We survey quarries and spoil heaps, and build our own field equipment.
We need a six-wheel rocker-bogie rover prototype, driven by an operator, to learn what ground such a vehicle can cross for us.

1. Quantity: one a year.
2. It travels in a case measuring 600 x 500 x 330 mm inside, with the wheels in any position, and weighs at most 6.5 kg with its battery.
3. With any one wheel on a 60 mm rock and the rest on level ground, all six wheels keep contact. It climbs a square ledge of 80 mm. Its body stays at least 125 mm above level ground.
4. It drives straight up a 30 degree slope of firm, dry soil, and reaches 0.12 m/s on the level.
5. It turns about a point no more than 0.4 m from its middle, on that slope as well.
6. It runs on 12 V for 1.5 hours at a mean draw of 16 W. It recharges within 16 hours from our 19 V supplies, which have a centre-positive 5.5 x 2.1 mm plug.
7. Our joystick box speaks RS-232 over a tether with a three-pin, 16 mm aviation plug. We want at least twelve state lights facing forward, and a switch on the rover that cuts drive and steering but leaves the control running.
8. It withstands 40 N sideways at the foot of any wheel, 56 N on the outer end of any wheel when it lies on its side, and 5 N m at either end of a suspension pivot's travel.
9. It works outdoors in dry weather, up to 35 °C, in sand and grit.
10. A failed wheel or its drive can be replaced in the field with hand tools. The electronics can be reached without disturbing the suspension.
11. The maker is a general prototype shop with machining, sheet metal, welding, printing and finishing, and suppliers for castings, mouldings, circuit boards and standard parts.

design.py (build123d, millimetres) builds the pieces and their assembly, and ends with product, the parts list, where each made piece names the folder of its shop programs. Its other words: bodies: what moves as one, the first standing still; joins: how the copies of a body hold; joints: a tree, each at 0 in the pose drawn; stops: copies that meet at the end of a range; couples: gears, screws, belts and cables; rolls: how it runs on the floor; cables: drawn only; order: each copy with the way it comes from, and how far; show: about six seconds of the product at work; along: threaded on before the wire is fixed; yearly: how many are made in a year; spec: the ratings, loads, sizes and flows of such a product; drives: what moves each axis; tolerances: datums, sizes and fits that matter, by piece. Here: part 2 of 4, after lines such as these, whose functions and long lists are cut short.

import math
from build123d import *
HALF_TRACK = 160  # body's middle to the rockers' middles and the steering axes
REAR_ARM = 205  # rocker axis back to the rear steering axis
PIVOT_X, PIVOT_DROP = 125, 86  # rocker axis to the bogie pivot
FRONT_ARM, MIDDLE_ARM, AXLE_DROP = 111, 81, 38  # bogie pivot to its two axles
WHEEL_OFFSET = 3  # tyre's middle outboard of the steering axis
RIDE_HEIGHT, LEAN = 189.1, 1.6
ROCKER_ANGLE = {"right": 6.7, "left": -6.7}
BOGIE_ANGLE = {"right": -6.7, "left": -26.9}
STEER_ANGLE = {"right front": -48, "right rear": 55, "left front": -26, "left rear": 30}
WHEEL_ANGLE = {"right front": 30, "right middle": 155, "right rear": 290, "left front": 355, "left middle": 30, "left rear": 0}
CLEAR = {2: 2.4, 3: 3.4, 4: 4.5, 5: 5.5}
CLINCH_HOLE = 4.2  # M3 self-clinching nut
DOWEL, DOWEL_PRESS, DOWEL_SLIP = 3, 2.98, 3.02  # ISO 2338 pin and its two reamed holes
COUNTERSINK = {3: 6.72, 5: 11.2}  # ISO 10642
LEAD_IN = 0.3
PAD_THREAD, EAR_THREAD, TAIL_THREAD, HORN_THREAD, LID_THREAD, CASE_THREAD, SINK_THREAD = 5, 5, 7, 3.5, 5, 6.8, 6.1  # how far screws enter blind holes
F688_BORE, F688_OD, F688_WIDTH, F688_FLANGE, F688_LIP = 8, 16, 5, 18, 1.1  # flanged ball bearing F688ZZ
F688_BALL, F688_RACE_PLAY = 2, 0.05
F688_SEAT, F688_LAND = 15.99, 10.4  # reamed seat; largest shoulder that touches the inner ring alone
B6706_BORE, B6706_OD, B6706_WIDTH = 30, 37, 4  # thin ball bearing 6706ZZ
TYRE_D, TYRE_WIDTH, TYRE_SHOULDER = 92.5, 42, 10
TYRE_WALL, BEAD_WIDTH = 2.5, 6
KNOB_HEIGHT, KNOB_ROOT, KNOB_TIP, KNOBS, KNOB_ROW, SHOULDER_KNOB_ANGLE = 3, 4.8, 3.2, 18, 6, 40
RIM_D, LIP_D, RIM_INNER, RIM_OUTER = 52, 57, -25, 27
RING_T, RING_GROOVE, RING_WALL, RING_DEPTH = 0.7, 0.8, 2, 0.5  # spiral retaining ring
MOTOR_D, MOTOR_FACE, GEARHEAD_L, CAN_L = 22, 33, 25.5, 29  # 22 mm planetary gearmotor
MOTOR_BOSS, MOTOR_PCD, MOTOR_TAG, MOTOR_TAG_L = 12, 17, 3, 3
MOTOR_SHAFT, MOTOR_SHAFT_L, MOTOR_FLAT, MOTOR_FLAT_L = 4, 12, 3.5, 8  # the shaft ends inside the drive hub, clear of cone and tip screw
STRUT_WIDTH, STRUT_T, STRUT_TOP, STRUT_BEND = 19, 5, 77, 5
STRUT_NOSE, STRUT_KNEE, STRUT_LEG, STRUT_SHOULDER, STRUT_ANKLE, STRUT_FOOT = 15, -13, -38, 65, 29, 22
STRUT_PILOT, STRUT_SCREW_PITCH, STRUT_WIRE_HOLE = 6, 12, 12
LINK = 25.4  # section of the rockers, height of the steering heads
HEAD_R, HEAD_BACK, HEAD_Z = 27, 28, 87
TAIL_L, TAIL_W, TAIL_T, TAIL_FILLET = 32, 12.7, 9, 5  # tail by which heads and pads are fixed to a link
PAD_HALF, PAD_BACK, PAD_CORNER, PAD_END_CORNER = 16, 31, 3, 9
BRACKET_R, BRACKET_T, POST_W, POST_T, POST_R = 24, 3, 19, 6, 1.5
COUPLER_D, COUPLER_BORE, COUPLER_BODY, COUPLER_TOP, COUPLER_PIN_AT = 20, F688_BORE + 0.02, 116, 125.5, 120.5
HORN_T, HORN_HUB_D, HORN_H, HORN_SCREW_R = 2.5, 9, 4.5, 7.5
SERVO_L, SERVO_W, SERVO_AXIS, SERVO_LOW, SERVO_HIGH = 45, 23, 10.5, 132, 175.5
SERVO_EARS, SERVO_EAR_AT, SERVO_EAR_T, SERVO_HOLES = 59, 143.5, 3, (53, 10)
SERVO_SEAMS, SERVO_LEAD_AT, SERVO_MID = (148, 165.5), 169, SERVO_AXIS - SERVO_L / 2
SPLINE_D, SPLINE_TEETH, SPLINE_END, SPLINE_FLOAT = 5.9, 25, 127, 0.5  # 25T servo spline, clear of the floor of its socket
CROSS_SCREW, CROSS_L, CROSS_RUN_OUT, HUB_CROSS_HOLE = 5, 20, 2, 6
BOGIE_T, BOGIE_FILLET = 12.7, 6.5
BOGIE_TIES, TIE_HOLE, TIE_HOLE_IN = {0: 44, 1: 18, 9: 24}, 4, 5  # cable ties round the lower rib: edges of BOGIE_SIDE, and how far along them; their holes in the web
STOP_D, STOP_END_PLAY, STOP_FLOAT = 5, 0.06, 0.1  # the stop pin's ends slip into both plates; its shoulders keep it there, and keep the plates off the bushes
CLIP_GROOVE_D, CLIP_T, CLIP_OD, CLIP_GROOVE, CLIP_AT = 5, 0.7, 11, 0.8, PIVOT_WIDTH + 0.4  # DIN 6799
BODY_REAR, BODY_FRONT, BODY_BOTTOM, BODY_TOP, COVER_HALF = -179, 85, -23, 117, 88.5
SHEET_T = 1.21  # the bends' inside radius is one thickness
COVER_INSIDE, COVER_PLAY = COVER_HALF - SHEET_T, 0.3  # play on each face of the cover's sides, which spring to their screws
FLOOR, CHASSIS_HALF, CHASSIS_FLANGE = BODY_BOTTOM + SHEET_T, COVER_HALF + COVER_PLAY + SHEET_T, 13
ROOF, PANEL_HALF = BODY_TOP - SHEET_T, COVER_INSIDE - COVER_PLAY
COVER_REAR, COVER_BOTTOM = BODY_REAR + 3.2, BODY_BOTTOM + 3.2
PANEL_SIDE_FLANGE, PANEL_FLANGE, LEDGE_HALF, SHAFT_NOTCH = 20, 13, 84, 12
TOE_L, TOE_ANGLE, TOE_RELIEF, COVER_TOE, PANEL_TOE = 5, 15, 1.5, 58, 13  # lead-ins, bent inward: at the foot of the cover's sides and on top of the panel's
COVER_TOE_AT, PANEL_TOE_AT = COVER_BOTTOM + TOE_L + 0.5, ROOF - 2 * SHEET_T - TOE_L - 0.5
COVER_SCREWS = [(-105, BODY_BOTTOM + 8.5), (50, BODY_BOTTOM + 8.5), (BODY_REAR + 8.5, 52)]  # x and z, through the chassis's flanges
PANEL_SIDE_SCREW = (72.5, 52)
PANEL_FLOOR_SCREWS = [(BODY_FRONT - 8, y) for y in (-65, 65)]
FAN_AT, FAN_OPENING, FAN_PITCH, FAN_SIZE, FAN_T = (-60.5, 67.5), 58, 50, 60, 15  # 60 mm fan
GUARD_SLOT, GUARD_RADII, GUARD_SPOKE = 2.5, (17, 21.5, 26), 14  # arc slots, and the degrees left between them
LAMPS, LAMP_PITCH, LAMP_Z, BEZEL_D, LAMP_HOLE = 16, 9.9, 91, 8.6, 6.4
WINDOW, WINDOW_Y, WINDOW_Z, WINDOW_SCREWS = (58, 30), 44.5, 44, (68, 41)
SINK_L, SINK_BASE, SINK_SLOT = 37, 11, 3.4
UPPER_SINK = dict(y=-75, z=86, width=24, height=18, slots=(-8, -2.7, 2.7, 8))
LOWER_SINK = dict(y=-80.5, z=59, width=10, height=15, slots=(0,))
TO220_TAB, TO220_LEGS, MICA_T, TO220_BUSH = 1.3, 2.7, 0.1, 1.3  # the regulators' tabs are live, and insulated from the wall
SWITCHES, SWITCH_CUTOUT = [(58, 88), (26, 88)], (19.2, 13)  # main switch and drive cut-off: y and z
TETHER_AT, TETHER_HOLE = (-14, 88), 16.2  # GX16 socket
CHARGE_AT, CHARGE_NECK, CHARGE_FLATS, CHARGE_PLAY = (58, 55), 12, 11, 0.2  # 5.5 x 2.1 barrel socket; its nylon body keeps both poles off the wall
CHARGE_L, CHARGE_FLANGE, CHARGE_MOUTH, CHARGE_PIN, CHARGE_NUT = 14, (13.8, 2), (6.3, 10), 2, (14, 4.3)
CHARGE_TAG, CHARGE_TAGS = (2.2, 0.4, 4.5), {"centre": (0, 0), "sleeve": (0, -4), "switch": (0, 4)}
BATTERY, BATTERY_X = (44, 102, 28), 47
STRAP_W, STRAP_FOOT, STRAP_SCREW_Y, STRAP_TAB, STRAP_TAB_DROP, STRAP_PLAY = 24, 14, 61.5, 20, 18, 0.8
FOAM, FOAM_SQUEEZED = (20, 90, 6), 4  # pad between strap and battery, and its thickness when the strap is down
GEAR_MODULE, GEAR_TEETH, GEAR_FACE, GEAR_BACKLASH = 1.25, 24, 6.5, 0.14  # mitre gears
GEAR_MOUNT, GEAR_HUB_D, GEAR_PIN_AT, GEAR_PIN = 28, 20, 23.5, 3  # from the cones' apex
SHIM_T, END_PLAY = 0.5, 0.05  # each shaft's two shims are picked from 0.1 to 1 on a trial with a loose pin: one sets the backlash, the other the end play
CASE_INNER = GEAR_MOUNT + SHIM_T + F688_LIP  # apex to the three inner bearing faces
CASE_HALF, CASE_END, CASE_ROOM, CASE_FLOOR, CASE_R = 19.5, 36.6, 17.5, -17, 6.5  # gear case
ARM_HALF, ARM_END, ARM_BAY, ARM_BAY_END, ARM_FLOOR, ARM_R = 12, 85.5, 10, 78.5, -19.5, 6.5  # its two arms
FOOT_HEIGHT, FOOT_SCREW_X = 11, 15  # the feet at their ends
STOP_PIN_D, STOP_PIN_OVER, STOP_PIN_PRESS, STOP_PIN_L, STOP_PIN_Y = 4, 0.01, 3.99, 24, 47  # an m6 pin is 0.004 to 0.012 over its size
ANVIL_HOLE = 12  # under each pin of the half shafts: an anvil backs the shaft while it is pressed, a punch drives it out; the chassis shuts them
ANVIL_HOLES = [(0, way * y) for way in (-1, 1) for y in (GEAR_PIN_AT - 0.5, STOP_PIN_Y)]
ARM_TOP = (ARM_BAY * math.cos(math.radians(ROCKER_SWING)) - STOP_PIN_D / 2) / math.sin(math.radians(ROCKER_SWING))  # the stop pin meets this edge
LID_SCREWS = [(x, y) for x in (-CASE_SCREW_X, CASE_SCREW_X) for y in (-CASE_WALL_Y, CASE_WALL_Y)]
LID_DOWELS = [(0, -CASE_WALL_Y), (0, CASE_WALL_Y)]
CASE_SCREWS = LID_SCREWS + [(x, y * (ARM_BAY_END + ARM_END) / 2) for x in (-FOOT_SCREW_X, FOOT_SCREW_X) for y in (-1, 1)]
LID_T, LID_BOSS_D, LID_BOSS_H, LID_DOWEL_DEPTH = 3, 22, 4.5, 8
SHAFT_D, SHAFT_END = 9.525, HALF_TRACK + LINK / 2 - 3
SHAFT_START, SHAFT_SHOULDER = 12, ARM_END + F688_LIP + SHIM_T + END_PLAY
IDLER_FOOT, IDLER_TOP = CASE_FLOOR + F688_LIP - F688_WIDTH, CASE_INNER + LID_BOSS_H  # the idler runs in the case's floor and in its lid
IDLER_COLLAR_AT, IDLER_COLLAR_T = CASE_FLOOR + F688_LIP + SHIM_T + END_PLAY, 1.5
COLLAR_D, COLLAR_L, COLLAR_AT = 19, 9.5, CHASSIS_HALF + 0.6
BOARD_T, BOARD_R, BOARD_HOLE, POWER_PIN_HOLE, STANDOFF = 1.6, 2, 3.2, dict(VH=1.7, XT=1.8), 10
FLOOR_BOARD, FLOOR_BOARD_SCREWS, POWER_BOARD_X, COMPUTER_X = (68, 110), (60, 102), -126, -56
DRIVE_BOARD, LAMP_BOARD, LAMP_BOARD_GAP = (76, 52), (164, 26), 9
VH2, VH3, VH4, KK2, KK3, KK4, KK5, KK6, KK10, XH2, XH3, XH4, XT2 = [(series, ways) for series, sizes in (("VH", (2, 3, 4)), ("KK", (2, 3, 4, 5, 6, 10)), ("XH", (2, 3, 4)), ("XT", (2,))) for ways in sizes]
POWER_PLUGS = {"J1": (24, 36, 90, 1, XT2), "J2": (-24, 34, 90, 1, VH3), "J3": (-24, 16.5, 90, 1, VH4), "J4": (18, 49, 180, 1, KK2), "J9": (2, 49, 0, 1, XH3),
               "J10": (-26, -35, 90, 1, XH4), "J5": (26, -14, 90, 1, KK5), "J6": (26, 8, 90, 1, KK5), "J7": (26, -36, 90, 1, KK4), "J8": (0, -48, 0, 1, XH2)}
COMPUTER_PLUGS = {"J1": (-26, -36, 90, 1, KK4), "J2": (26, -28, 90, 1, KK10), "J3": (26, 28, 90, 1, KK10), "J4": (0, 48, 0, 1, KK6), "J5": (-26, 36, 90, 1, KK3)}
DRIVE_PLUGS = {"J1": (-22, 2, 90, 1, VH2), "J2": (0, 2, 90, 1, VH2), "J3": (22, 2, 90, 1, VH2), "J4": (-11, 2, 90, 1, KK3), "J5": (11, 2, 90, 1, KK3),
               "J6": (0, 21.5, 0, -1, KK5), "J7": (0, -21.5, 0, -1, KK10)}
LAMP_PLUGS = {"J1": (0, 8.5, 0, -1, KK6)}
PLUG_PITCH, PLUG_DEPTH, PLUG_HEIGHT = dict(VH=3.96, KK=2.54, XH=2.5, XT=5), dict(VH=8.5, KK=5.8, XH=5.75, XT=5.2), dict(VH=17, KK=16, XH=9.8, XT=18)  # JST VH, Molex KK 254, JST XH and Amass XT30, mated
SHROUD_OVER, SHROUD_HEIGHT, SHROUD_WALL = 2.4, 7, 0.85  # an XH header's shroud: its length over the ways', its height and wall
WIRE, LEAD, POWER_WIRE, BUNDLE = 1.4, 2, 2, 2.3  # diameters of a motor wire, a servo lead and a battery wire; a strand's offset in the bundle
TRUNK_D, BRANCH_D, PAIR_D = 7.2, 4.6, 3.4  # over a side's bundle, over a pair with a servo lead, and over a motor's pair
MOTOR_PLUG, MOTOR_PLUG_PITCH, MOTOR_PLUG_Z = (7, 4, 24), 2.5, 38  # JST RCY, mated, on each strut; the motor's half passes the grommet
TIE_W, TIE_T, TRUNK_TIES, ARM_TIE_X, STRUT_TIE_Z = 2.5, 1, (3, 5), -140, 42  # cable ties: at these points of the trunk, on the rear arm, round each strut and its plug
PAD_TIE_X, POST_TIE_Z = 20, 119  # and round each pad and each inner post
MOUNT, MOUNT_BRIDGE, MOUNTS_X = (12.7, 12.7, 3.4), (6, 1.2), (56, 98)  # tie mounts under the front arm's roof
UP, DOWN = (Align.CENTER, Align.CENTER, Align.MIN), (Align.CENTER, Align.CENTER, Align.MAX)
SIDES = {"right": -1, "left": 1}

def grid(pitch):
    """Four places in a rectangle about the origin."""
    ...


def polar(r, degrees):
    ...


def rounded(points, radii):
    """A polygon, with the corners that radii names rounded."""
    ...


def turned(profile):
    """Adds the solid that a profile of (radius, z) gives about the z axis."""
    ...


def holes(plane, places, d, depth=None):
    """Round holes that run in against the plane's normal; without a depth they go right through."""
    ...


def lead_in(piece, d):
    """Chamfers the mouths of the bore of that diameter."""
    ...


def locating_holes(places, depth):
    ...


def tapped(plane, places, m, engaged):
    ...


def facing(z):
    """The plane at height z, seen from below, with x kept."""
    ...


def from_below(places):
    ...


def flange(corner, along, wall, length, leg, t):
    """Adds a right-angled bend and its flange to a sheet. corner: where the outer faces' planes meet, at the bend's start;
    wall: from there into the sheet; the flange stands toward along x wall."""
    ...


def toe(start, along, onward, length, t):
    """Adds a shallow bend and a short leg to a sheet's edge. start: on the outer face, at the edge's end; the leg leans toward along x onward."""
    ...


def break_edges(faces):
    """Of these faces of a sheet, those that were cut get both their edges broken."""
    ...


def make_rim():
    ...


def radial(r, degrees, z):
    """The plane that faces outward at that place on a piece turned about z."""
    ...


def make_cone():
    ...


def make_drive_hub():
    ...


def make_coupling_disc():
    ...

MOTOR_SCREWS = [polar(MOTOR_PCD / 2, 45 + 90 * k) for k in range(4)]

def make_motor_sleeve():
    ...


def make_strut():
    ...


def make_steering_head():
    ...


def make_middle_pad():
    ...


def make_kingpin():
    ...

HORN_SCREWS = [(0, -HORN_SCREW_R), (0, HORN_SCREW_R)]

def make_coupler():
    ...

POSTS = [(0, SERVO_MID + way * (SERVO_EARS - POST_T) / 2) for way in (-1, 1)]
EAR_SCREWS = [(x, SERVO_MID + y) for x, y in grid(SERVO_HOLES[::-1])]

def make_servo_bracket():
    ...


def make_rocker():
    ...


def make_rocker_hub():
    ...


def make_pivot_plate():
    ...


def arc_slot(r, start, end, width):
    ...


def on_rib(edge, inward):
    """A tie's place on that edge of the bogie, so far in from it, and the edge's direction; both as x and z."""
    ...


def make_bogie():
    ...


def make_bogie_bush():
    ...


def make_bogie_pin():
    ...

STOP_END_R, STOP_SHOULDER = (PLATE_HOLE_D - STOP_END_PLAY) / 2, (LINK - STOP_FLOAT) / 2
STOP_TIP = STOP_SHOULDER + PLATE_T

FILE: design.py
STOP_END = [(STOP_END_R - LEAD_IN, STOP_TIP), (STOP_END_R, STOP_TIP - LEAD_IN), (STOP_END_R, STOP_SHOULDER), (STOP_D / 2, STOP_SHOULDER)]


def make_bogie_stop_pin():
    """Both ends are alike."""
    with BuildPart() as pin:
        turned([(0, STOP_TIP), *STOP_END, *from_below(STOP_END)[::-1], (0, -STOP_TIP)])
    return pin.part


# ================================================================ differential
def case_outline(feet=False):
    """The gear case and its two arms in plan, above their feet or with them."""
    end = [(ARM_HALF, ARM_BAY_END), (CASE_HALF, ARM_BAY_END), (CASE_HALF, ARM_END)] if feet else [(ARM_HALF, ARM_END)]
    quarter = [(CASE_HALF, CASE_END), (ARM_HALF, CASE_END), *end]
    half = quarter + [(-x, y) for x, y in quarter[::-1]]
    corners = half + [(-x, -y) for x, y in half]
    return rounded(corners, {k: CASE_R for k, (x, y) in enumerate(corners) if abs(x) == ARM_HALF and abs(y) < ARM_END})


def case_rooms():
    """The gears' room and the two bays in which the stop pins swing."""
    with BuildSketch(mode=Mode.PRIVATE) as rooms:
        RectangleRounded(2 * CASE_ROOM, 2 * CASE_INNER, CASE_R)
        with Locations(*[(0, way * (CASE_END + ARM_BAY_END) / 2) for way in (-1, 1)]):
            RectangleRounded(2 * ARM_BAY, ARM_BAY_END - CASE_END, ARM_R)
    return rooms.faces().sort_by(Axis.Y)


def make_differential_housing():
    with BuildPart() as housing:
        extrude(Plane.XY.offset(FLOOR) * case_outline(), ARM_TOP - FLOOR)
        extrude(Plane.XY.offset(FLOOR) * case_outline(feet=True), FOOT_HEIGHT)
        with Locations((0, 0, FLOOR)):
            Box(2 * CASE_HALF, 2 * CASE_END, CASE_INNER - FLOOR, align=UP)
        for room, floor in zip(case_rooms(), (ARM_FLOOR, CASE_FLOOR, ARM_FLOOR)):
            extrude(Plane.XY.offset(floor) * room, CASE_INNER - floor, mode=Mode.SUBTRACT)
        holes(Plane.XZ, [(0, 0)], F688_SEAT)
        holes(Plane.XY, [(0, 0)], F688_SEAT)
        holes(Plane.XY, ANVIL_HOLES, ANVIL_HOLE)
        tapped(Plane.XY.offset(CASE_INNER), LID_SCREWS, 3, LID_THREAD)
        holes(Plane.XY.offset(CASE_INNER), LID_DOWELS, DOWEL_PRESS, LID_DOWEL_DEPTH)
        tapped(facing(FLOOR), CASE_SCREWS, 3, CASE_THREAD)
    return housing.part


def make_differential_lid():
    with BuildPart() as lid:
        Box(2 * CASE_HALF, 2 * CASE_END, LID_T, align=UP)
        Cylinder(LID_BOSS_D / 2, LID_BOSS_H, align=UP)
        holes(Plane.XY, [(0, 0)], F688_SEAT)
        lead_in(lid, F688_SEAT)
        holes(Plane.XY, LID_SCREWS, CLEAR[3])
        locating_holes(LID_DOWELS, LID_T)
    return lid.part


def journal(end, shoulder, d):
    """A journal's profile, from its chamfered end up its shoulder of diameter d."""
    return [(F688_BORE / 2 - 0.5, end), (F688_BORE / 2, end + math.copysign(0.5, shoulder - end)), (F688_BORE / 2, shoulder), (d / 2, shoulder)]


SHAFT_OUTSIDE = [*journal(SHAFT_START, SHAFT_SHOULDER, SHAFT_D), (SHAFT_D / 2, SHAFT_END - 0.5), (SHAFT_D / 2 - 0.5, SHAFT_END)]
IDLER_LOWER, IDLER_UPPER = journal(IDLER_FOOT, IDLER_COLLAR_AT, F688_LAND), journal(IDLER_TOP, IDLER_COLLAR_AT + IDLER_COLLAR_T, F688_LAND)


def make_half_shaft():
    with BuildPart() as shaft:
        turned([(0, SHAFT_START), *SHAFT_OUTSIDE, (0, SHAFT_END)])
        holes(Plane.YZ, [(0, GEAR_PIN_AT)], GEAR_PIN)
        holes(Plane.YZ, [(0, STOP_PIN_Y)], STOP_PIN_PRESS)
        holes(Plane.YZ, [(0, HALF_TRACK)], CROSS_SCREW)  # tapped through
    return shaft.part


def make_idler_shaft():
    with BuildPart() as shaft:
        turned([(0, IDLER_FOOT), *IDLER_LOWER, *IDLER_UPPER[::-1], (0, IDLER_TOP)])
        holes(Plane.YZ, [(0, GEAR_PIN_AT)], GEAR_PIN)
    return shaft.part


# ================================================================ body
BOARD_SCREWS = [(x0 + x, y) for x0 in (POWER_BOARD_X, COMPUTER_X) for x, y in grid(FLOOR_BOARD_SCREWS)]
STRAP_SCREWS = [(BATTERY_X, -STRAP_SCREW_Y), (BATTERY_X, STRAP_SCREW_Y)]
FLOOR_SCREWS = CASE_SCREWS + BOARD_SCREWS + STRAP_SCREWS + PANEL_FLOOR_SCREWS
SINK_SCREWS = [(sink["y"], sink["z"]) for sink in (UPPER_SINK, LOWER_SINK)]
FAN_SCREWS = [(FAN_AT[0] + x, FAN_AT[1] + z) for x, z in grid((FAN_PITCH, FAN_PITCH))]
LAMP_PLACES = [((k - (LAMPS - 1) / 2) * LAMP_PITCH, LAMP_Z) for k in range(LAMPS)]
WINDOWS = [(way * WINDOW_Y, WINDOW_Z) for way in SIDES.values()]
PANEL_SCREWS = [(y0 + y, z0 + z) for y0, z0 in WINDOWS for y, z in grid(WINDOW_SCREWS)]
REAR_FLANGE_FROM, FLOOR_FLANGE_FROM = BODY_BOTTOM + CHASSIS_FLANGE + 0.5, BODY_REAR + 2 * SHEET_T

TOE_RELIEF_AT = (COVER_REAR + COVER_TOE + TOE_RELIEF / 2, COVER_TOE_AT + SHEET_T / 2)


def charge_neck(play=0):
    """The charging socket's neck, or the hole for it: two flats keep it from turning."""
    with BuildSketch(mode=Mode.PRIVATE) as neck:
        Circle((CHARGE_NECK + play) / 2)
        Rectangle(2 * CHARGE_NECK, CHARGE_FLATS + play, mode=Mode.INTERSECT)
    return neck.sketch


def make_chassis():
    """Floor and rear wall, with flanges that take the cover's sides between them."""
    t, bend = SHEET_T, 2 * SHEET_T
    flat, top = CHASSIS_HALF - bend, ROOF - bend
    with BuildPart() as chassis:
        with Locations((FLOOR_FLANGE_FROM, -flat, BODY_BOTTOM)):
            Box(BODY_FRONT - FLOOR_FLANGE_FROM, 2 * flat, t, align=Align.MIN)
        flange((BODY_REAR, flat, BODY_BOTTOM), (0, -1, 0), (1, 0, 0), 2 * flat, top - BODY_BOTTOM, t)  # rear wall
        flange((BODY_REAR, LEDGE_HALF, ROOF), (0, -1, 0), (0, 0, -1), 2 * LEDGE_HALF, CHASSIS_FLANGE, t)  # ledge under the cover's top
        flange((FLOOR_FLANGE_FROM, -CHASSIS_HALF, BODY_BOTTOM), (1, 0, 0), (0, 1, 0), BODY_FRONT - FLOOR_FLANGE_FROM, CHASSIS_FLANGE, t)
        flange((BODY_FRONT, CHASSIS_HALF, BODY_BOTTOM), (-1, 0, 0), (0, -1, 0), BODY_FRONT - FLOOR_FLANGE_FROM, CHASSIS_FLANGE, t)
        flange((BODY_REAR, -CHASSIS_HALF, top), (0, 0, -1), (0, 1, 0), top - REAR_FLANGE_FROM, CHASSIS_FLANGE, t)
        flange((BODY_REAR, CHASSIS_HALF, REAR_FLANGE_FROM), (0, 0, 1), (0, -1, 0), top - REAR_FLANGE_FROM, CHASSIS_FLANGE, t)
        break_edges(chassis.faces().filter_by_position(Axis.X, BODY_REAR + CHASSIS_FLANGE - t, BODY_FRONT + t))
        holes(Plane.XY.offset(FLOOR), FLOOR_SCREWS, CLEAR[3], t)
        holes(Plane.XZ, COVER_SCREWS, CLEAR[3])
        wall = Plane.YZ.offset(BODY_REAR + t)
        holes(wall, SINK_SCREWS, CLEAR[3], t)
        holes(wall, [TETHER_AT], TETHER_HOLE, t)
        extrude(wall * Pos(*CHARGE_AT) * charge_neck(CHARGE_PLAY), -t, mode=Mode.SUBTRACT)
        with Locations(wall), Locations(*SWITCHES):
            Box(*SWITCH_CUTOUT, t, align=DOWN, mode=Mode.SUBTRACT)
    return chassis.part


def make_cover():
    t, length, drop = SHEET_T, BODY_FRONT - COVER_REAR, BODY_TOP - COVER_BOTTOM
    with BuildPart() as cover:
        with Locations(((COVER_REAR + BODY_FRONT) / 2, 0, BODY_TOP)):
            Box(length, 2 * (COVER_HALF - 2 * t), t, align=DOWN)
        flange((BODY_FRONT, -COVER_HALF, BODY_TOP), (-1, 0, 0), (0, 1, 0), length, drop, t)
        flange((COVER_REAR, COVER_HALF, BODY_TOP), (1, 0, 0), (0, -1, 0), length, drop, t)
        with BuildSketch(Plane.XZ):  # the half shafts' notches
            SlotCenterPoint((0, COVER_BOTTOM), (0, 0), SHAFT_NOTCH)
            with Locations((COVER_REAR, COVER_BOTTOM)):  # room for the toes, and their reliefs
                Rectangle(COVER_TOE, COVER_TOE_AT - COVER_BOTTOM, align=Align.MIN)
            SlotCenterPoint((TOE_RELIEF_AT[0], COVER_BOTTOM), TOE_RELIEF_AT, TOE_RELIEF)
        extrude(amount=COVER_HALF, both=True, mode=Mode.SUBTRACT)
        toe((COVER_REAR, -COVER_HALF, COVER_TOE_AT), (1, 0, 0), (0, 0, -1), COVER_TOE, t)
        toe((COVER_REAR + COVER_TOE, COVER_HALF, COVER_TOE_AT), (-1, 0, 0), (0, 0, -1), COVER_TOE, t)
        right = Plane.XZ.offset(COVER_HALF)
        holes(right, [FAN_AT], FAN_OPENING, t)
        break_edges(cover.faces())
        holes(Plane.XZ, COVER_SCREWS, CLINCH_HOLE)
        holes(Plane.XZ, [PANEL_SIDE_SCREW], CLEAR[3])
        holes(right, FAN_SCREWS, CLEAR[3], t)
    return cover.part


def make_front_panel():
    t, bend = SHEET_T, 2 * SHEET_T
    wide, high = 2 * (PANEL_HALF - bend), ROOF - FLOOR - 2 * bend
    with BuildPart() as panel:
        with Locations((BODY_FRONT - t, -wide / 2, FLOOR + bend)):
            Box(t, wide, high, align=Align.MIN)
        flange((BODY_FRONT, -wide / 2, ROOF), (0, 1, 0), (0, 0, -1), wide, PANEL_FLANGE, t)
        flange((BODY_FRONT, wide / 2, FLOOR), (0, -1, 0), (0, 0, 1), wide, PANEL_FLANGE, t)
        flange((BODY_FRONT, -PANEL_HALF, FLOOR + bend), (0, 0, 1), (0, 1, 0), PANEL_TOE_AT - FLOOR - bend, PANEL_SIDE_FLANGE, t)
        flange((BODY_FRONT, PANEL_HALF, PANEL_TOE_AT), (0, 0, -1), (0, -1, 0), PANEL_TOE_AT - FLOOR - bend, PANEL_SIDE_FLANGE, t)
        toe((BODY_FRONT - PANEL_SIDE_FLANGE + PANEL_TOE, -PANEL_HALF, PANEL_TOE_AT), (-1, 0, 0), (0, 0, 1), PANEL_TOE, t)
        toe((BODY_FRONT - PANEL_SIDE_FLANGE, PANEL_HALF, PANEL_TOE_AT), (1, 0, 0), (0, 0, 1), PANEL_TOE, t)
        face = Plane.YZ.offset(BODY_FRONT)
        holes(face, LAMP_PLACES, LAMP_HOLE, t)
        holes(face, PANEL_SCREWS, CLEAR[3], t)
        with Locations(face), Locations(*WINDOWS):
            Box(*WINDOW, t, align=DOWN, mode=Mode.SUBTRACT)
        holes(Plane.XZ, [PANEL_SIDE_SCREW], CLINCH_HOLE)
        holes(Plane.XY.offset(FLOOR + t), PANEL_FLOOR_SCREWS, CLINCH_HOLE, t)
    return panel.part


def guard_outline():
    with BuildSketch(mode=Mode.PRIVATE) as guard:
        RectangleRounded(FAN_SIZE, FAN_SIZE, 4)
        for r in GUARD_RADII:
            for quarter in range(0, 360, 90):
                add(arc_slot(r, quarter + GUARD_SPOKE / 2, quarter + 90 - GUARD_SPOKE / 2, GUARD_SLOT), mode=Mode.SUBTRACT)
        with Locations(*grid((FAN_PITCH, FAN_PITCH))):
            Circle(CLEAR[3] / 2, mode=Mode.SUBTRACT)
    return guard.sketch


def make_fan_guard():
    with BuildPart() as guard:
        extrude(guard_outline(), SHEET_T)
    return guard.part


STRAP_REACH, STRAP_HALF, STRAP_TOP = BATTERY[0] / 2 + SHEET_T + STRAP_PLAY, BATTERY[1] / 2 + SHEET_T + STRAP_PLAY, BATTERY[2] + FOAM_SQUEEZED + SHEET_T


def make_battery_strap():
    t, half = SHEET_T, STRAP_W / 2
    with BuildPart() as strap:
        with Locations((0, 0, STRAP_TOP)):
            Box(STRAP_W, 2 * (STRAP_HALF - 2 * t), t, align=DOWN)
            Box(2 * (STRAP_REACH - 2 * t), STRAP_TAB, t, align=DOWN)
        for way in (-1, 1):
            flange((way * STRAP_REACH, way * STRAP_TAB / 2, STRAP_TOP), (0, -way, 0), (-way, 0, 0), STRAP_TAB, STRAP_TAB_DROP, t)  # tab at the battery's flank
            flange((-way * half, way * STRAP_HALF, STRAP_TOP), (way, 0, 0), (0, -way, 0), STRAP_W, STRAP_TOP - 2 * t, t)  # leg
            flange((way * half, way * (STRAP_HALF - t), 0), (-way, 0, 0), (0, 0, 1), STRAP_W, STRAP_FOOT + t, t)  # foot
        holes(Plane.XY, [(0, y) for _, y in STRAP_SCREWS], CLINCH_HOLE)
    return strap.part


def make_battery_pad():
    with BuildPart() as foam:
        with BuildSketch():
            RectangleRounded(*FOAM[:2], 3)
        extrude(amount=FOAM[2])
    return foam.part


def sink_outline(sink):
    with BuildSketch(mode=Mode.PRIVATE) as outline:
        with Locations((-SINK_L / 2, 0)):
            Rectangle(SINK_L, sink["width"])
        for y in sink["slots"]:
            with Locations((-SINK_L, y)):
                Rectangle(2 * (SINK_L - SINK_BASE), SINK_SLOT, mode=Mode.SUBTRACT)
    return outline.sketch


def heat_sink(sink):
    """A finned block outside the rear wall, drawn against it by its regulator's screw."""
    with BuildPart() as block:
        extrude(sink_outline(sink), sink["height"] / 2, both=True)
        tapped(Plane.YZ, [(0, 0)], 3, SINK_THREAD)
    return block.part


def make_upper_heat_sink():
    return heat_sink(UPPER_SINK)


def make_lower_heat_sink():
    return heat_sink(LOWER_SINK)


def plug_pins(series, ways):
    return [((k - (ways - 1) / 2) * PLUG_PITCH[series], 0) for k in range(ways)]


def bare_board(size, screws, plugs):
    with BuildPart() as board:
        with BuildSketch():
            RectangleRounded(*size, BOARD_R)
        extrude(amount=BOARD_T)
        if screws:
            holes(Plane.XY, grid(screws), BOARD_HOLE)
        for x, y, turn, _, (series, ways) in plugs.values():
            if series in POWER_PIN_HOLE:
                holes(Plane.XY * Pos(x, y) * Rot(0, 0, turn), plug_pins(series, ways), POWER_PIN_HOLE[series])
    return board.part


def make_power_board():
    return bare_board(FLOOR_BOARD, FLOOR_BOARD_SCREWS, POWER_PLUGS)


def make_computer_board():
    return bare_board(FLOOR_BOARD, FLOOR_BOARD_SCREWS, COMPUTER_PLUGS)


def make_drive_board():
    return bare_board(DRIVE_BOARD, WINDOW_SCREWS, DRIVE_PLUGS)


def make_lamp_board():
    return bare_board(LAMP_BOARD, None, LAMP_PLUGS)


# ================================================================ bought units
def make_tyre():
    """Model-car tyre with seven staggered rows of pin knobs."""
    crown, half, bead = TYRE_D / 2 - KNOB_HEIGHT, TYRE_WIDTH / 2, RIM_D / 2 + 0.02
    outer = rounded([(bead, -half), (crown, -half), (crown, half), (bead, half)], {1: TYRE_SHOULDER, 2: TYRE_SHOULDER})
    room = [(bead - 1, BEAD_WIDTH - half), (bead + TYRE_WALL, BEAD_WIDTH - half), (bead + 2 * TYRE_WALL, TYRE_WALL - half), (crown - TYRE_WALL, TYRE_WALL - half)]
    inner = rounded(room + from_below(room)[::-1], {3: TYRE_SHOULDER - TYRE_WALL, 4: TYRE_SHOULDER - TYRE_WALL})
    out, side = polar(TYRE_SHOULDER, SHOULDER_KNOB_ANGLE)
    rows = [(crown, row * KNOB_ROW, 0, row) for row in range(-2, 3)]
    rows += [(crown - TYRE_SHOULDER + out, way * (half - TYRE_SHOULDER + side), way * SHOULDER_KNOB_ANGLE, 3) for way in (-1, 1)]
    with BuildPart() as tyre:
        revolve(Plane.XZ * (outer - inner), Axis.Z)
        with Locations(*[Rot(0, 0, 360 / KNOBS * (k + row % 2 / 2 + 1 / 4)) * Pos(r, 0, z) * Rot(0, 90 - lean, 90) * Pos(0, 0, -1)
                         for r, z, lean, row in rows for k in range(KNOBS)]):
            Cone(KNOB_ROOT / 2, KNOB_TIP / 2, KNOB_HEIGHT + 1, align=UP)
    return tyre.part


def make_gearmotor():
    back = -GEARHEAD_L - CAN_L
    with BuildPart() as motor:
        turned([(0, 2), (MOTOR_BOSS / 2, 2), (MOTOR_BOSS / 2, 0), (MOTOR_D / 2 - 0.5, 0), (MOTOR_D / 2, -0.5), (MOTOR_D / 2, -GEARHEAD_L),
                (MOTOR_D / 2 - 0.2, -GEARHEAD_L), (MOTOR_D / 2 - 0.2, back + 0.6), (MOTOR_D / 2 - 0.8, back), (2.5, back), (2.5, back - 1.5), (0, back - 1.5)])
        with Locations((-MOTOR_TAG, 0, back), (MOTOR_TAG, 0, back)):  # solder tags
            Box(0.5, 2, MOTOR_TAG_L, align=DOWN)
        holes(Plane.XY, MOTOR_SCREWS, 2, 4.5)
        holes(Plane.XY.offset(2), [(0, 0)], MOTOR_SHAFT + 0.2, 6)
    return motor.part


def make_gearmotor_shaft():
    with BuildPart() as shaft:
        turned([(0, -4), (MOTOR_SHAFT / 2, -4), (MOTOR_SHAFT / 2, MOTOR_SHAFT_L - 0.4), (MOTOR_SHAFT / 2 - 0.4, MOTOR_SHAFT_L), (0, MOTOR_SHAFT_L)])
        with Locations((MOTOR_FLAT, 0, MOTOR_SHAFT_L)):
            Box(MOTOR_SHAFT, MOTOR_SHAFT, MOTOR_FLAT_L, align=DOWN, mode=Mode.SUBTRACT)  # the flat
    return shaft.part


def make_servo():
    """Upside down, as it stands on its bracket."""
    inner = SERVO_AXIS - SERVO_L
    with BuildPart() as case:
        with Locations((0, SERVO_MID, SERVO_LOW)):
            Box(SERVO_W, SERVO_L, SERVO_HIGH - SERVO_LOW, align=UP)
        chamfer(case.edges().filter_by(Axis.X).group_by(Axis.Z)[0].sort_by(Axis.Y)[0], 5)
        fillet([e for e in case.edges() if e.center().Z > SERVO_EAR_AT], 1.2)
        for z in SERVO_SEAMS:  # between lid, middle and floor
            with BuildSketch(Plane.XY.offset(z)):
                with Locations((0, SERVO_MID)):
                    Rectangle(SERVO_W + 1, SERVO_L + 1)
                    RectangleRounded(SERVO_W - 0.8, SERVO_L - 0.8, 1, mode=Mode.SUBTRACT)
            extrude(amount=0.5, mode=Mode.SUBTRACT)
        with BuildSketch(Plane.XY.offset(SERVO_EAR_AT)):
            with Locations((0, SERVO_MID)):
                RectangleRounded(SERVO_W - 2, SERVO_EARS, 2)
        extrude(amount=SERVO_EAR_T)
        holes(Plane.XY, EAR_SCREWS, CLEAR[3])
        with Locations((0, 0, SERVO_LOW)):  # collar round the output
            Cylinder(6.5, 1.5, align=DOWN)
        holes(facing(SERVO_LOW - 1.5), [(0, 0)], SPLINE_D + 0.4, 3)
        screws = [(x, SERVO_MID + y) for x, y in grid((SERVO_W - 6, SERVO_L - 6))]  # case screws, sunk
        holes(Plane.XY.offset(SERVO_HIGH), screws, 3.8, 1.5)
        with Locations(*[(x, y, SERVO_HIGH - 1.5) for x, y in screws]):
            Cone(1.6, 1.1, 1.2, align=UP)
        with Locations(Location((0, SERVO_AXIS, SERVO_LEAD_AT), (-90, 0, 0))):  # the lead's grommet
            Cone(4, 2.5, 2.5, align=UP)
    return case.part


def spline():
    return rounded([polar(SPLINE_D / 2 - 0.25 * (k % 2), 180 / SPLINE_TEETH * k) for k in range(2 * SPLINE_TEETH)], {})


def make_servo_output():
    with BuildPart() as output:
        extrude(Plane.XY.offset(SPLINE_END) * spline(), SERVO_LOW + 1.5 - SPLINE_END)
    return output.part


def make_servo_horn():
    with BuildPart() as horn:
        with Locations((0, 0, COUPLER_TOP)):
            Cylinder(COUPLER_D / 2, HORN_T, align=UP)
            Cylinder(HORN_HUB_D / 2, HORN_H, align=UP)
        extrude(Plane.XY.offset(SPLINE_END - SPLINE_FLOAT) * spline(), HORN_H, mode=Mode.SUBTRACT)
        holes(Plane.XY, [(0, 0)], 3.2)
        holes(Plane.XY, HORN_SCREWS, 2.2)
    return horn.part


def make_mitre_gear():
    """Straight mitre gear, 20 degree involute; the apex is the origin, and a tooth and the pin hole lie along x."""
    m, cone = GEAR_MODULE, GEAR_MODULE * GEAR_TEETH / math.sqrt(2)
    toe = 1 - GEAR_FACE / cone

    def on_back_cone(height, scale=1):
        return scale * (cone + height) / math.sqrt(2), scale * (cone - height) / math.sqrt(2)

    def flank(height):  # half the gap's width on the back cone, from the equivalent spur gear
        involute = lambda angle: math.tan(angle) - angle
        pressure = math.acos(cone * math.cos(math.radians(20)) / max(cone + height, cone * math.cos(math.radians(20))))
        return (cone + height) * ((math.pi * m + GEAR_BACKLASH) / 4 / cone + involute(pressure) - involute(math.radians(20)))

    heights = [m * h for h in (-1.25, -0.6, 0, 0.55, 1.15)]
    edge = [(way * flank(h), h) for way in (1, -1) for h in heights[::way]]
    ends = [Face(Wire.make_polygon([(on_back_cone(h, s)[0], s * w, on_back_cone(h, s)[1]) for w, h in edge])) for s in (toe - 0.1, 1.1)]
    gap = Solid.make_loft([end.outer_wire() for end in ends], ruled=True)
    heel, front = on_back_cone(-2.4 * m), on_back_cone(-2.2 * m, toe)
    with BuildPart() as gear:
        turned([(0, front[1]), front, on_back_cone(m, toe), on_back_cone(m), heel, (GEAR_HUB_D / 2, heel[1]), (GEAR_HUB_D / 2, GEAR_MOUNT), (0, GEAR_MOUNT)])
        add([gap.rotate(Axis.Z, 360 / GEAR_TEETH * (k + 0.5)) for k in range(GEAR_TEETH)], mode=Mode.SUBTRACT)
        holes(Plane.XY, [(0, 0)], F688_BORE + 0.02)
        holes(Plane.YZ, [(0, GEAR_PIN_AT)], GEAR_PIN)
    return gear.part


def ring(bore, outside, width, corner=0):
    with BuildPart() as part:
        Cylinder(outside / 2, width, align=UP)
        holes(Plane.XY, [(0, 0)], bore)
        if corner:
            chamfer(part.edges().filter_by(GeomType.CIRCLE).group_by(SortBy.RADIUS)[0], corner)
    return part.part

def make_flanged_bearing_outer_ring():
    """The flange's seat lies on z = 0, the ring goes down into its bore."""
    low = F688_LIP - F688_WIDTH
    with BuildPart() as outer:
        turned([(5.5, low + 0.3), (6.7, low + 0.3), (6.7, low), (F688_OD / 2 - 0.2, low), (F688_OD / 2, low + 0.2), (F688_OD / 2, 0), (F688_FLANGE / 2, 0),
                (F688_FLANGE / 2, F688_LIP), (6.7, F688_LIP), (6.7, F688_LIP - 0.3), (5.5, F688_LIP - 0.3)])
        with Locations((0, 0, F688_LIP - F688_WIDTH / 2)):
            Torus((F688_BORE + F688_OD) / 4, F688_BALL / 2)
    return outer.part


def make_flanged_bearing_inner_ring():
    with BuildPart() as inner:
        with Locations((0, 0, F688_LIP - F688_WIDTH)):
            add(ring(F688_BORE, 10.8, F688_WIDTH, 0.2))
        with Locations((0, 0, F688_LIP - F688_WIDTH / 2)):
            Torus((F688_BORE + F688_OD) / 4, F688_BALL / 2 + F688_RACE_PLAY, mode=Mode.SUBTRACT)
    return inner.part


def make_wheel_bearing_outer_ring():
    with BuildPart() as outer:
        turned([(16.3, 0.3), (17.3, 0.3), (17.3, 0), (B6706_OD / 2 - 0.2, 0), (B6706_OD / 2, 0.2), (B6706_OD / 2, B6706_WIDTH - 0.2),
                (B6706_OD / 2 - 0.2, B6706_WIDTH), (17.3, B6706_WIDTH), (17.3, B6706_WIDTH - 0.3), (16.3, B6706_WIDTH - 0.3)])
    return outer.part


def make_wheel_bearing_inner_ring():
    return ring(B6706_BORE, 32.4, B6706_WIDTH, 0.2)


def spiral_ring(bore):
    with BuildPart() as part:
        Cylinder(bore / 2 + RING_WALL, RING_T, align=UP)
        holes(Plane.XY, [(0, 0)], bore)
        with Locations((bore / 2, 0, 0)):
            Box(4 * RING_WALL, 3, 4 * RING_T, mode=Mode.SUBTRACT)
    return part.part


def make_e_clip():
    with BuildPart() as clip:
        with BuildSketch():
            Circle(CLIP_OD / 2)
            Circle(CLIP_GROOVE_D / 2, mode=Mode.SUBTRACT)
            Polygon((0, -2.05), (1.6, -2.05), (CLIP_OD, -3.5), (CLIP_OD, 3.5), (1.6, 2.05), (0, 2.05), align=None, mode=Mode.SUBTRACT)
        extrude(amount=CLIP_T)
    return clip.part


def make_shaft_collar():
    with BuildPart() as collar:
        Cylinder(COLLAR_D / 2, COLLAR_L, align=UP)
        chamfer(collar.edges().filter_by(GeomType.CIRCLE), 0.5)
        holes(Plane.XY, [(0, 0)], SHAFT_D + 0.04)
        holes(radial(COLLAR_D / 2, 0, COLLAR_L / 2), [(0, 0)], 4, COLLAR_D / 2)
    return collar.part


FAN_BORE, FAN_HUB, FAN_ARM = 57, 29, 2.4


def make_fan_frame():
    with BuildPart() as frame:
        with BuildSketch():
            RectangleRounded(FAN_SIZE, FAN_SIZE, 4)
            Circle(FAN_BORE / 2, mode=Mode.SUBTRACT)
        extrude(amount=FAN_T)
        with BuildSketch():  # motor's base and its three struts
            Circle(FAN_HUB / 2)
            with PolarLocations((FAN_BORE + FAN_HUB) / 4, 3, -90):
                Rectangle((FAN_BORE - FAN_HUB) / 2 + 2, 3.8)
        extrude(amount=FAN_ARM)
        holes(Plane.XY, grid((FAN_PITCH, FAN_PITCH)), 4.3)
    return frame.part


def make_fan_rotor():
    low, high, tip = FAN_ARM + 0.4, FAN_T - 0.5, FAN_BORE / 2 - 0.8
    with BuildPart() as rotor:
        with PolarLocations((FAN_HUB / 2 + tip) / 2, 7), Locations(Location((0, 0, (low + high) / 2), (38, 0, 0))):
            Box(tip - FAN_HUB / 2 + 4, 16, 1)
        with Locations((0, 0, low)):
            Cylinder(tip, high - low, align=UP, mode=Mode.INTERSECT)
            Cylinder(FAN_HUB / 2, high - low, align=UP)
    return rotor.part


def make_battery():
    """Ten AA cells in a shrink sleeve."""
    with BuildPart() as pack:
        Box(*BATTERY, align=UP)
        fillet(pack.edges().filter_by(Axis.Y), 7)
        fillet(pack.faces().filter_by(Axis.Y).edges(), 1.5)
    return pack.part


def make_lamp():
    """A 5 mm LED in a black bezel that snaps into the panel, on a spacer that stands on the lamp board."""
    hole, back = LAMP_HOLE / 2 - 0.05, -SHEET_T - LAMP_BOARD_GAP
    with BuildPart() as lamp:
        turned([(0, back), (2.6, back), (2.6, -5), (hole + 0.35, -SHEET_T - 0.3), (hole + 0.35, -SHEET_T), (hole, -SHEET_T), (hole, 0), (BEZEL_D / 2, 0),
                (BEZEL_D / 2, 0.8), (3.2, 2), (2.7, 2), (2.7, 1), (0, 1)])
        with Locations((0, 0, 1)):
            Sphere(2.5)
    return lamp.part


def make_rocker_switch():
    """Rim on z = 0, body and tabs below."""
    long, wide = SWITCH_CUTOUT
    with BuildPart() as switch:
        Box(21, 15, 2, align=UP)
        fillet(switch.edges().filter_by(Axis.Z), 1)
        Box(long - 0.1, wide - 0.1, 12.5, align=DOWN)
        for way in (-1, 1):  # snap wedges
            wedge = [(way * (long / 2 - 0.1), -SHEET_T), (way * (long / 2 + 0.5), -SHEET_T - 0.1), (way * (long / 2 - 0.1), -8)]
            extrude(Plane.XZ * rounded(wedge, {}), 3, both=True)
        extrude(Plane.XZ * rounded([(-8, 2), (8, 2), (8, 5), (0, 2.6)], {}), 5.5, both=True)
        with Locations((0, 0, -12.5), (7, 0, -12.5)):
            Box(0.8, 4.8, 7.5, align=DOWN)
    return switch.part


def panel_socket(flange_d, thread_d, front, back, bore, pins):
    """A threaded socket that goes through the wall from inside: flange on z = 0, solder cups below."""
    with BuildPart() as socket:
        turned([(0, -back), (thread_d / 2, -back), (thread_d / 2, -2.5), (flange_d / 2, -2.5), (flange_d / 2, 0), (thread_d / 2, 0), (thread_d / 2, front),
                (bore / 2, front), (bore / 2, 1), (0, 1)])
        with Locations(*[(x, y, -back - 4.5) for x, y in pins]):
            Cylinder(0.75, back + front + 2.5, align=UP)
    return socket.part


def make_tether_socket():
    return panel_socket(19, 16, 11.5, 7.5, 13.2, [polar(3.8, 90 + 120 * k) for k in range(3)])


def make_charging_socket():
    """The nylon body: its flange on z = 0 outside the wall, its threaded neck below."""
    with BuildPart() as socket:
        extrude(charge_neck(), -CHARGE_L)
        Cylinder(CHARGE_FLANGE[0] / 2, CHARGE_FLANGE[1], align=UP)
        chamfer(socket.edges().group_by(Axis.Z)[-1], 0.5)
        holes(Plane.XY.offset(CHARGE_FLANGE[1]), [(0, 0)], *CHARGE_MOUTH)
    return socket.part


def make_charging_socket_contacts():
    """What stands out of the body: the centre pin and three solder tags."""
    with BuildPart() as contacts:
        with Locations((0, 0, CHARGE_FLANGE[1] - CHARGE_MOUTH[1])):
            Cylinder(CHARGE_PIN / 2, CHARGE_MOUTH[1] - 1, align=UP)
        fillet(contacts.edges().group_by(Axis.Z)[-1], 0.3 * CHARGE_PIN)
        with Locations(*[(x, y, -CHARGE_L) for x, y in CHARGE_TAGS.values()]):
            Box(*CHARGE_TAG, align=DOWN)
    return contacts.part


def make_regulator():
    """TO-220 package: its back on z = 0, the screw hole at the origin, the legs toward -y."""
    with BuildPart() as package:
        with Locations((0, -4.9, 0)):
            Box(10, 15.4, TO220_TAB, align=UP)
        with Locations((0, -8.1, 0)):
            Box(10, 9, 4.5, align=UP)
        with Locations(*[(x, -16, TO220_LEGS) for x in (-2.54, 0, 2.54)]):
            Box(0.8, 8, 0.5)
        holes(Plane.XY, [(0, 0)], 3.7)
    return package.part


def make_regulator_insulator():
    with BuildPart() as mica:
        with Locations((0, -5, 0)):
            Box(13, 18, MICA_T, align=UP)
        holes(Plane.XY, [(0, 0)], 3.2)
    return mica.part


def make_regulator_bush():
    with BuildPart() as bush:
        turned([(1.55, 0.1 - TO220_TAB), (1.8, 0.1 - TO220_TAB), (1.8, 0), (3.1, 0), (3.1, TO220_BUSH), (1.55, TO220_BUSH)])
    return bush.part


def make_grommet():
    with BuildPart() as grommet:
        r, half = STRUT_WIRE_HOLE / 2, STRUT_T / 2
        turned([(4.5, -half - 1.5), (7, -half - 1.5), (7.5, -half), (r, -half), (r, half), (r + 0.5, half), (r - 0.5, half + 1.5), (4.5, half + 1.5), (4, half), (4, -half)])
    return grommet.part


def cable_tie(held, bar):
    """Drawn tight round what lies along the z axis, and round the bar on its -y side; each is given as its width and depth."""
    (wide, top), (width, depth) = (held[0], held[1] / 2), bar
    loop = rounded([(-width / 2, -top - depth), (width / 2, -top - depth), (width / 2, -top), (wide / 2, top), (-wide / 2, top), (-width / 2, -top)], {})
    with BuildPart() as tie:
        with BuildSketch():
            offset(loop, TIE_T)
            add(loop, mode=Mode.SUBTRACT)
        extrude(amount=TIE_W / 2, both=True)
        with Locations((0, top + 2, 0)):
            Box(5, 3.6, 4.7)  # head
    return tie.part


def make_tie_mount():
    """Its base on z = 0; the tie passes under the bridge along y."""
    with BuildPart() as mount:
        Box(*MOUNT[:2], 1, align=UP)
        Box(7, MOUNT_BRIDGE[0], MOUNT[2], align=UP)
        with Locations((0, 0, 1)):
            Box(TIE_W + 0.7, MOUNT[1], MOUNT[2] - MOUNT_BRIDGE[1] - 1, align=UP, mode=Mode.SUBTRACT)
    return mount.part


def make_motor_plug():
    """An in-line pair, pushed home: the harness's shroud above, the motor's half below."""
    wide, deep, long = MOTOR_PLUG
    with BuildPart() as pair:
        Box(wide - 1.4, deep - 1.2, long)
        with Locations((0, 0, long / 2)):
            Box(wide, deep, 2 * long / 3, align=DOWN)
        for end in (Plane.XY.offset(long / 2), facing(-long / 2)):
            holes(end, [(way * MOTOR_PLUG_PITCH / 2, 0) for way in (-1, 1)], 1.8, 2)
    return pair.part


def plug(series, ways):
    """A keyed board header with its plug pushed home; the pins lie along x."""
    pitch, deep, high = PLUG_PITCH[series], PLUG_DEPTH[series], PLUG_HEIGHT[series]
    with BuildPart() as pair:
        if series == "XH":  # the plug stands in the header's shroud
            Box(ways * pitch + SHROUD_OVER, deep, SHROUD_HEIGHT, align=UP)
            Box(ways * pitch + SHROUD_OVER - 2 * SHROUD_WALL, deep - 2 * SHROUD_WALL, high, align=UP)
        elif series == "XT":  # header and plug have one section, keyed by two cut corners
            Box(ways * pitch, deep, high, align=UP)
            chamfer(pair.edges().filter_by(Axis.Z).group_by(Axis.X)[0], 1.2)
        else:
            Box(ways * pitch, deep, 3.2, align=UP)
            with Locations((0, -0.4, 0)):
                Box(ways * pitch + 0.4, deep - 1.4, high, align=UP)
            with Locations((0, deep / 2 - 0.5, 0)):  # locking ramp
                Box((ways - 1) * pitch, 1, high - 5, align=UP)
        holes(Plane.XY.offset(high), plug_pins(series, ways), min(0.7 * pitch, 2.8), 2)
    return pair.part


# ================================================================ standard fasteners: a screw bears on z = 0 and points to -z
def screw(m, length, head, key, depth):
    """head: its profile, from the shank round to the top."""
    with BuildPart() as part:
        turned([(0, -length), (0.38 * m, -length), (m / 2, 0.12 * m - length), *head, (0, head[-1][1])])
        with BuildSketch(Plane.XY.offset(head[-1][1])):
            RegularPolygon(key / 2, 6, major_radius=False)
        extrude(amount=-depth, mode=Mode.SUBTRACT)
    return part.part


def cap_screw(m, length):  # ISO 4762
    d, key = {2: (3.8, 1.5), 3: (5.5, 2.5), 4: (7, 3)}[m]
    return screw(m, length, [(m / 2, 0), (d / 2, 0), (d / 2, 0.9 * m), (0.45 * d, m)], key, 0.55 * m)


def button_screw(m, length):  # ISO 7380
    d, high, key = {3: (5.7, 1.65, 2), 4: (7.6, 2.2, 2.5)}[m]
    return screw(m, length, [(m / 2, 0), (d / 2, 0), (d / 2, 0.15 * high), (0.455 * d, 0.4 * high), (0.35 * d, 0.75 * high), (0.22 * d, high)], key, 0.6 * high)


def countersunk_screw(m, length):  # ISO 10642
    key, depth = {3: (2, 1.3), 5: (3, 2.2)}[m]
    return screw(m, length, [(m / 2, (m - COUNTERSINK[m]) / 2), (COUNTERSINK[m] / 2, 0)], key, depth)


def set_screw(m, length):  # ISO 4026
    return screw(m, length, [(m / 2, 0)], m / 2, 0.39 * length)


def nut(m, flats, high, collar=0):
    with BuildPart() as part:
        with BuildSketch():
            RegularPolygon(flats / 2, 6, major_radius=False)
        extrude(amount=high)
        if collar:
            with Locations((0, 0, high)):
                Cone(0.47 * flats, 0.4 * flats, collar, align=UP)
        holes(Plane.XY, [(0, 0)], m)
    return part.part


def clinch_nut():
    with BuildPart() as part:
        turned([(1.5, -0.9), (CLINCH_HOLE / 2, -0.9), (CLINCH_HOLE / 2, 0), (3.15, 0), (3.15, 1.5), (1.5, 1.5)])
    return part.part


def dowel(d, length):  # ISO 2338
    with BuildPart() as part:
        Cylinder(d / 2, length, align=UP)
        chamfer(part.edges().filter_by(GeomType.CIRCLE), d / 10)
    return part.part


def spring_pin():  # ISO 8752, centred on the origin; at its fitted size, 0.3 under its free one
    with BuildPart() as part:
        Cylinder(GEAR_PIN / 2, GEAR_HUB_D)
        chamfer(part.edges().filter_by(GeomType.CIRCLE), 0.3)
        holes(Plane.XY, [(0, 0)], GEAR_PIN - 1.2)
        with Locations((0, -GEAR_PIN / 2, 0)):
            Box(0.36, GEAR_PIN, GEAR_HUB_D, mode=Mode.SUBTRACT)
    return part.part


# ================================================================ where the links stand
BODY = Location((0, 0, RIDE_HEIGHT), (LEAN, 0, 0))
FLIP, OUTBOARD, INBOARD = Rot(180, 0, 0), Rot(-90, 0, 0), Rot(90, 0, 0)  # z turned down, to +y and to -y
ROCKER = {side: BODY * Pos(0, way * HALF_TRACK, 0) * Rot(0, ROCKER_ANGLE[side], 0) for side, way in SIDES.items()}
BOGIE = {side: ROCKER[side] * Pos(PIVOT_X, 0, -PIVOT_DROP) * Rot(0, BOGIE_ANGLE[side], 0) for side in SIDES}
AXLE = {}  # on each steering axis at the height of the axle, x forward
for side in SIDES:
    AXLE[f"{side} front"] = BOGIE[side] * Pos(FRONT_ARM, 0, -AXLE_DROP)
    AXLE[f"{side} middle"] = BOGIE[side] * Pos(-MIDDLE_ARM, 0, -AXLE_DROP)
    AXLE[f"{side} rear"] = ROCKER[side] * Pos(-REAR_ARM, 0, -PIVOT_DROP - AXLE_DROP)
STATIONS, CORNERS, MIDDLES = list(AXLE), list(STEER_ANGLE), [f"{side} middle" for side in SIDES]
STATION = {name: AXLE[name] * Rot(0, 0, 180 * name.startswith("right")) for name in STATIONS}  # y outboard
STRUT = {name: STATION[name] * Rot(0, 0, STEER_ANGLE.get(name, 0)) for name in STATIONS}
SLEEVE = {name: STRUT[name] * Pos(0, WHEEL_OFFSET, 0) * OUTBOARD for name in STATIONS}  # z outboard
WHEEL = {name: SLEEVE[name] * Rot(0, 0, WHEEL_ANGLE[name]) for name in STATIONS}
HEAD = {name: AXLE[name] * Pos(0, 0, HEAD_Z) * Rot(0, 0, 180 * name.endswith("front")) for name in CORNERS}  # tail toward its link
PAD = {name: AXLE[name] * Pos(0, 0, STRUT_TOP) for name in MIDDLES}
SHAFT = {side: BODY * Rot(0, ROCKER_ANGLE[side], 0) * Location(Plane((0, 0, 0), (0, 0, 1), (0, way, 0))) for side, way in SIDES.items()}  # z outboard, x up
IDLER = BODY * Rot(0, 0, ROCKER_ANGLE["right"] + 180 / GEAR_TEETH)
GEARS, OUTER_SEATS = [*SHAFT.values(), IDLER], (ARM_END, ARM_END, CASE_FLOOR)  # and where each shaft's second bearing lies along it
ACROSS = {side: ROCKER[side] * (OUTBOARD if way > 0 else INBOARD) for side, way in SIDES.items()}  # z outboard
FORWARD, BACKWARD = Location(Plane.YZ), Location(Plane((0, 0, 0), (0, -1, 0), (-1, 0, 0)))  # z turned to +x and to -x, y up
POWER_BOARD = BODY * Pos(POWER_BOARD_X, 0, FLOOR + STANDOFF)
COMPUTER_BOARD = BODY * Pos(COMPUTER_X, 0, FLOOR + STANDOFF)
DRIVE_BOARDS = {side: BODY * Pos(BODY_FRONT - SHEET_T - STANDOFF - BOARD_T, way * WINDOW_Y, WINDOW_Z) * FORWARD for side, way in SIDES.items()}
LAMP_BOARD_AT = BODY * Pos(BODY_FRONT - SHEET_T - LAMP_BOARD_GAP - BOARD_T, 0, LAMP_Z) * FORWARD
BOARDS = {"Power board-1": (POWER_BOARD, POWER_PLUGS), "Computer board-1": (COMPUTER_BOARD, COMPUTER_PLUGS), "Drive board-1": (DRIVE_BOARDS["right"], DRIVE_PLUGS),
          "Drive board-2": (DRIVE_BOARDS["left"], DRIVE_PLUGS), "Lamp board-1": (LAMP_BOARD_AT, LAMP_PLUGS)}
PLUG_NAMES = {VH2: "Power plug", VH3: "Three way power plug", VH4: "Four way power plug", KK2: "Two way plug", KK3: "Three way plug", KK4: "Four way plug", KK5: "Five way plug",
              KK6: "Six way plug", KK10: "Signal plug", XH2: "Two way shrouded plug", XH3: "Three way shrouded plug", XH4: "Four way shrouded plug", XT2: "Battery plug"}
PLUGS = {(board, ref): (place * Pos(x, y, BOARD_T * (top > 0)) * Rot(0, 0, turn) * Rot(180 * (top < 0), 0, 0), kind)
         for board, (place, plugs) in BOARDS.items() for ref, (x, y, turn, top, kind) in plugs.items()}
FAN = BODY * Pos(FAN_AT[0], SHEET_T - COVER_INSIDE, FAN_AT[1]) * Rot(0, 180, 0) * OUTBOARD  # z into the body, y up
REGULATORS = [BODY * Pos(BODY_REAR + SHEET_T + MICA_T, y, z) * FORWARD * Rot(0, 0, turn) for (y, z), turn in zip(SINK_SCREWS, (90, 0))]
SWITCH_PLACES = [BODY * Pos(BODY_REAR, y, z) * BACKWARD for y, z in SWITCHES]
TETHER, CHARGE = BODY * Pos(BODY_REAR + SHEET_T, *TETHER_AT) * BACKWARD, BODY * Pos(BODY_REAR, *CHARGE_AT) * BACKWARD


def spots(frame, places, z, turn=Location()):
    return [frame * Pos(x, y, z) * turn for x, y in places]


def on_flank(frame, way, y, places):
    """Places given as x and z on the face at way * y, with z of the result pointing outboard."""
    return [frame * Pos(x, way * y, z) * (OUTBOARD if way > 0 else INBOARD) for x, z in places]


def tie_at(frame, point, along, outward):
    """The place of a cable tie: its wires pass that point along a direction, and its head stands outward."""
    return frame * Location(Plane(point, Vector(outward).cross(Vector(along)), along))


def rib_tie(side, edge):
    """The front arm's wires lie on the bogie's outer flank, the rear arm's on its inner one."""
    (x, z), (dx, dz) = on_rib(edge, TIED_RIB / 2)
    way = SIDES[side] * (1 if x > 0 else -1)
    return tie_at(BOGIE[side], (x, way * (BOGIE_T + BRANCH_D) / 2, z), (dx, 0, dz), (0, way, 0))


def plugs_of(kind):
    return [place for place, other in PLUGS.values() if other == kind]


FLANGED_BEARINGS = [place for name in CORNERS for place in (HEAD[name] * FLIP, HEAD[name] * Pos(0, 0, LINK))]
FLANGED_BEARINGS += [place for frame, end in zip(GEARS, OUTER_SEATS) for place in (frame * Pos(0, 0, CASE_INNER) * FLIP, frame * Pos(0, 0, end))]
TAILS = [(HEAD[name], HEAD_BACK, name.endswith("rear")) for name in CORNERS] + [(PAD[name], PAD_BACK, False) for name in MIDDLES]  # True: under its link
CLINCH_NUTS = [place * FLIP for way in SIDES.values() for place in on_flank(BODY, way, COVER_INSIDE, COVER_SCREWS)]
CLINCH_NUTS += [place * FLIP for way in SIDES.values() for place in on_flank(BODY, way, PANEL_HALF - SHEET_T, [PANEL_SIDE_SCREW])]
CLINCH_NUTS += spots(BODY, PANEL_FLOOR_SCREWS + STRAP_SCREWS, FLOOR + SHEET_T)
STANDOFFS = spots(BODY, BOARD_SCREWS, FLOOR) + [BODY * Pos(BODY_FRONT - SHEET_T, y, z) * BACKWARD for y, z in PANEL_SCREWS]
TIED_RIB, POST_TIE_Y, WIRE_TIE_Y = TIE_HOLE_IN - TIE_T / 2 - 1, POSTS[0][1] - (POST_T + PAIR_D) / 2, STRUT_LEG - WIRE / 2
MOTOR_PLUGS = {name: STRUT[name] * Pos(0, STRUT_LEG - MOTOR_PLUG[1] / 2, MOTOR_PLUG_Z) for name in STATIONS}
RIB_TIES = {side: [rib_tie(side, edge) for edge in BOGIE_TIES] for side in SIDES}
PAD_TIES = {side: tie_at(PAD[f"{side} middle"], (PAD_TIE_X, -way * (PAD_HALF + PAIR_D / 2), TAIL_T / 2), (1, 0, 0), (0, -way, 0)) for side, way in SIDES.items()}

if __name__ == "__main__":
    rocker, hub, plate, bogie, bush, pin, pad = make_rocker(), make_rocker_hub(), make_pivot_plate(), make_bogie(), make_bogie_bush(), make_bogie_pin(), make_middle_pad()
    head, kingpin, coupler, bracket, strut = make_steering_head(), make_kingpin(), make_coupler(), make_servo_bracket(), make_strut()
    servo, servo_output, horn, motor, motor_shaft = make_servo(), make_servo_output(), make_servo_horn(), make_gearmotor(), make_gearmotor_shaft()
    sleeve, drive_hub, disc, rim, cone, tyre = make_motor_sleeve(), make_drive_hub(), make_coupling_disc(), make_rim(), make_cone(), make_tyre()
    shaft, gear, collar, shim, cross_pin = make_half_shaft(), make_mitre_gear(), make_shaft_collar(), ring(F688_BORE + 0.1, F688_LAND, SHIM_T), spring_pin()
    flanged_outer, flanged_inner = make_flanged_bearing_outer_ring(), make_flanged_bearing_inner_ring()
    wheel_outer, wheel_inner = make_wheel_bearing_outer_ring(), make_wheel_bearing_inner_ring()
    sleeve_ring = spiral_ring(B6706_BORE - 2 * RING_DEPTH)
    drive_board, lamp, switch, regulator, standoff = make_drive_board(), make_lamp(), make_rocker_switch(), make_regulator(), nut(3, 5.5, STANDOFF)
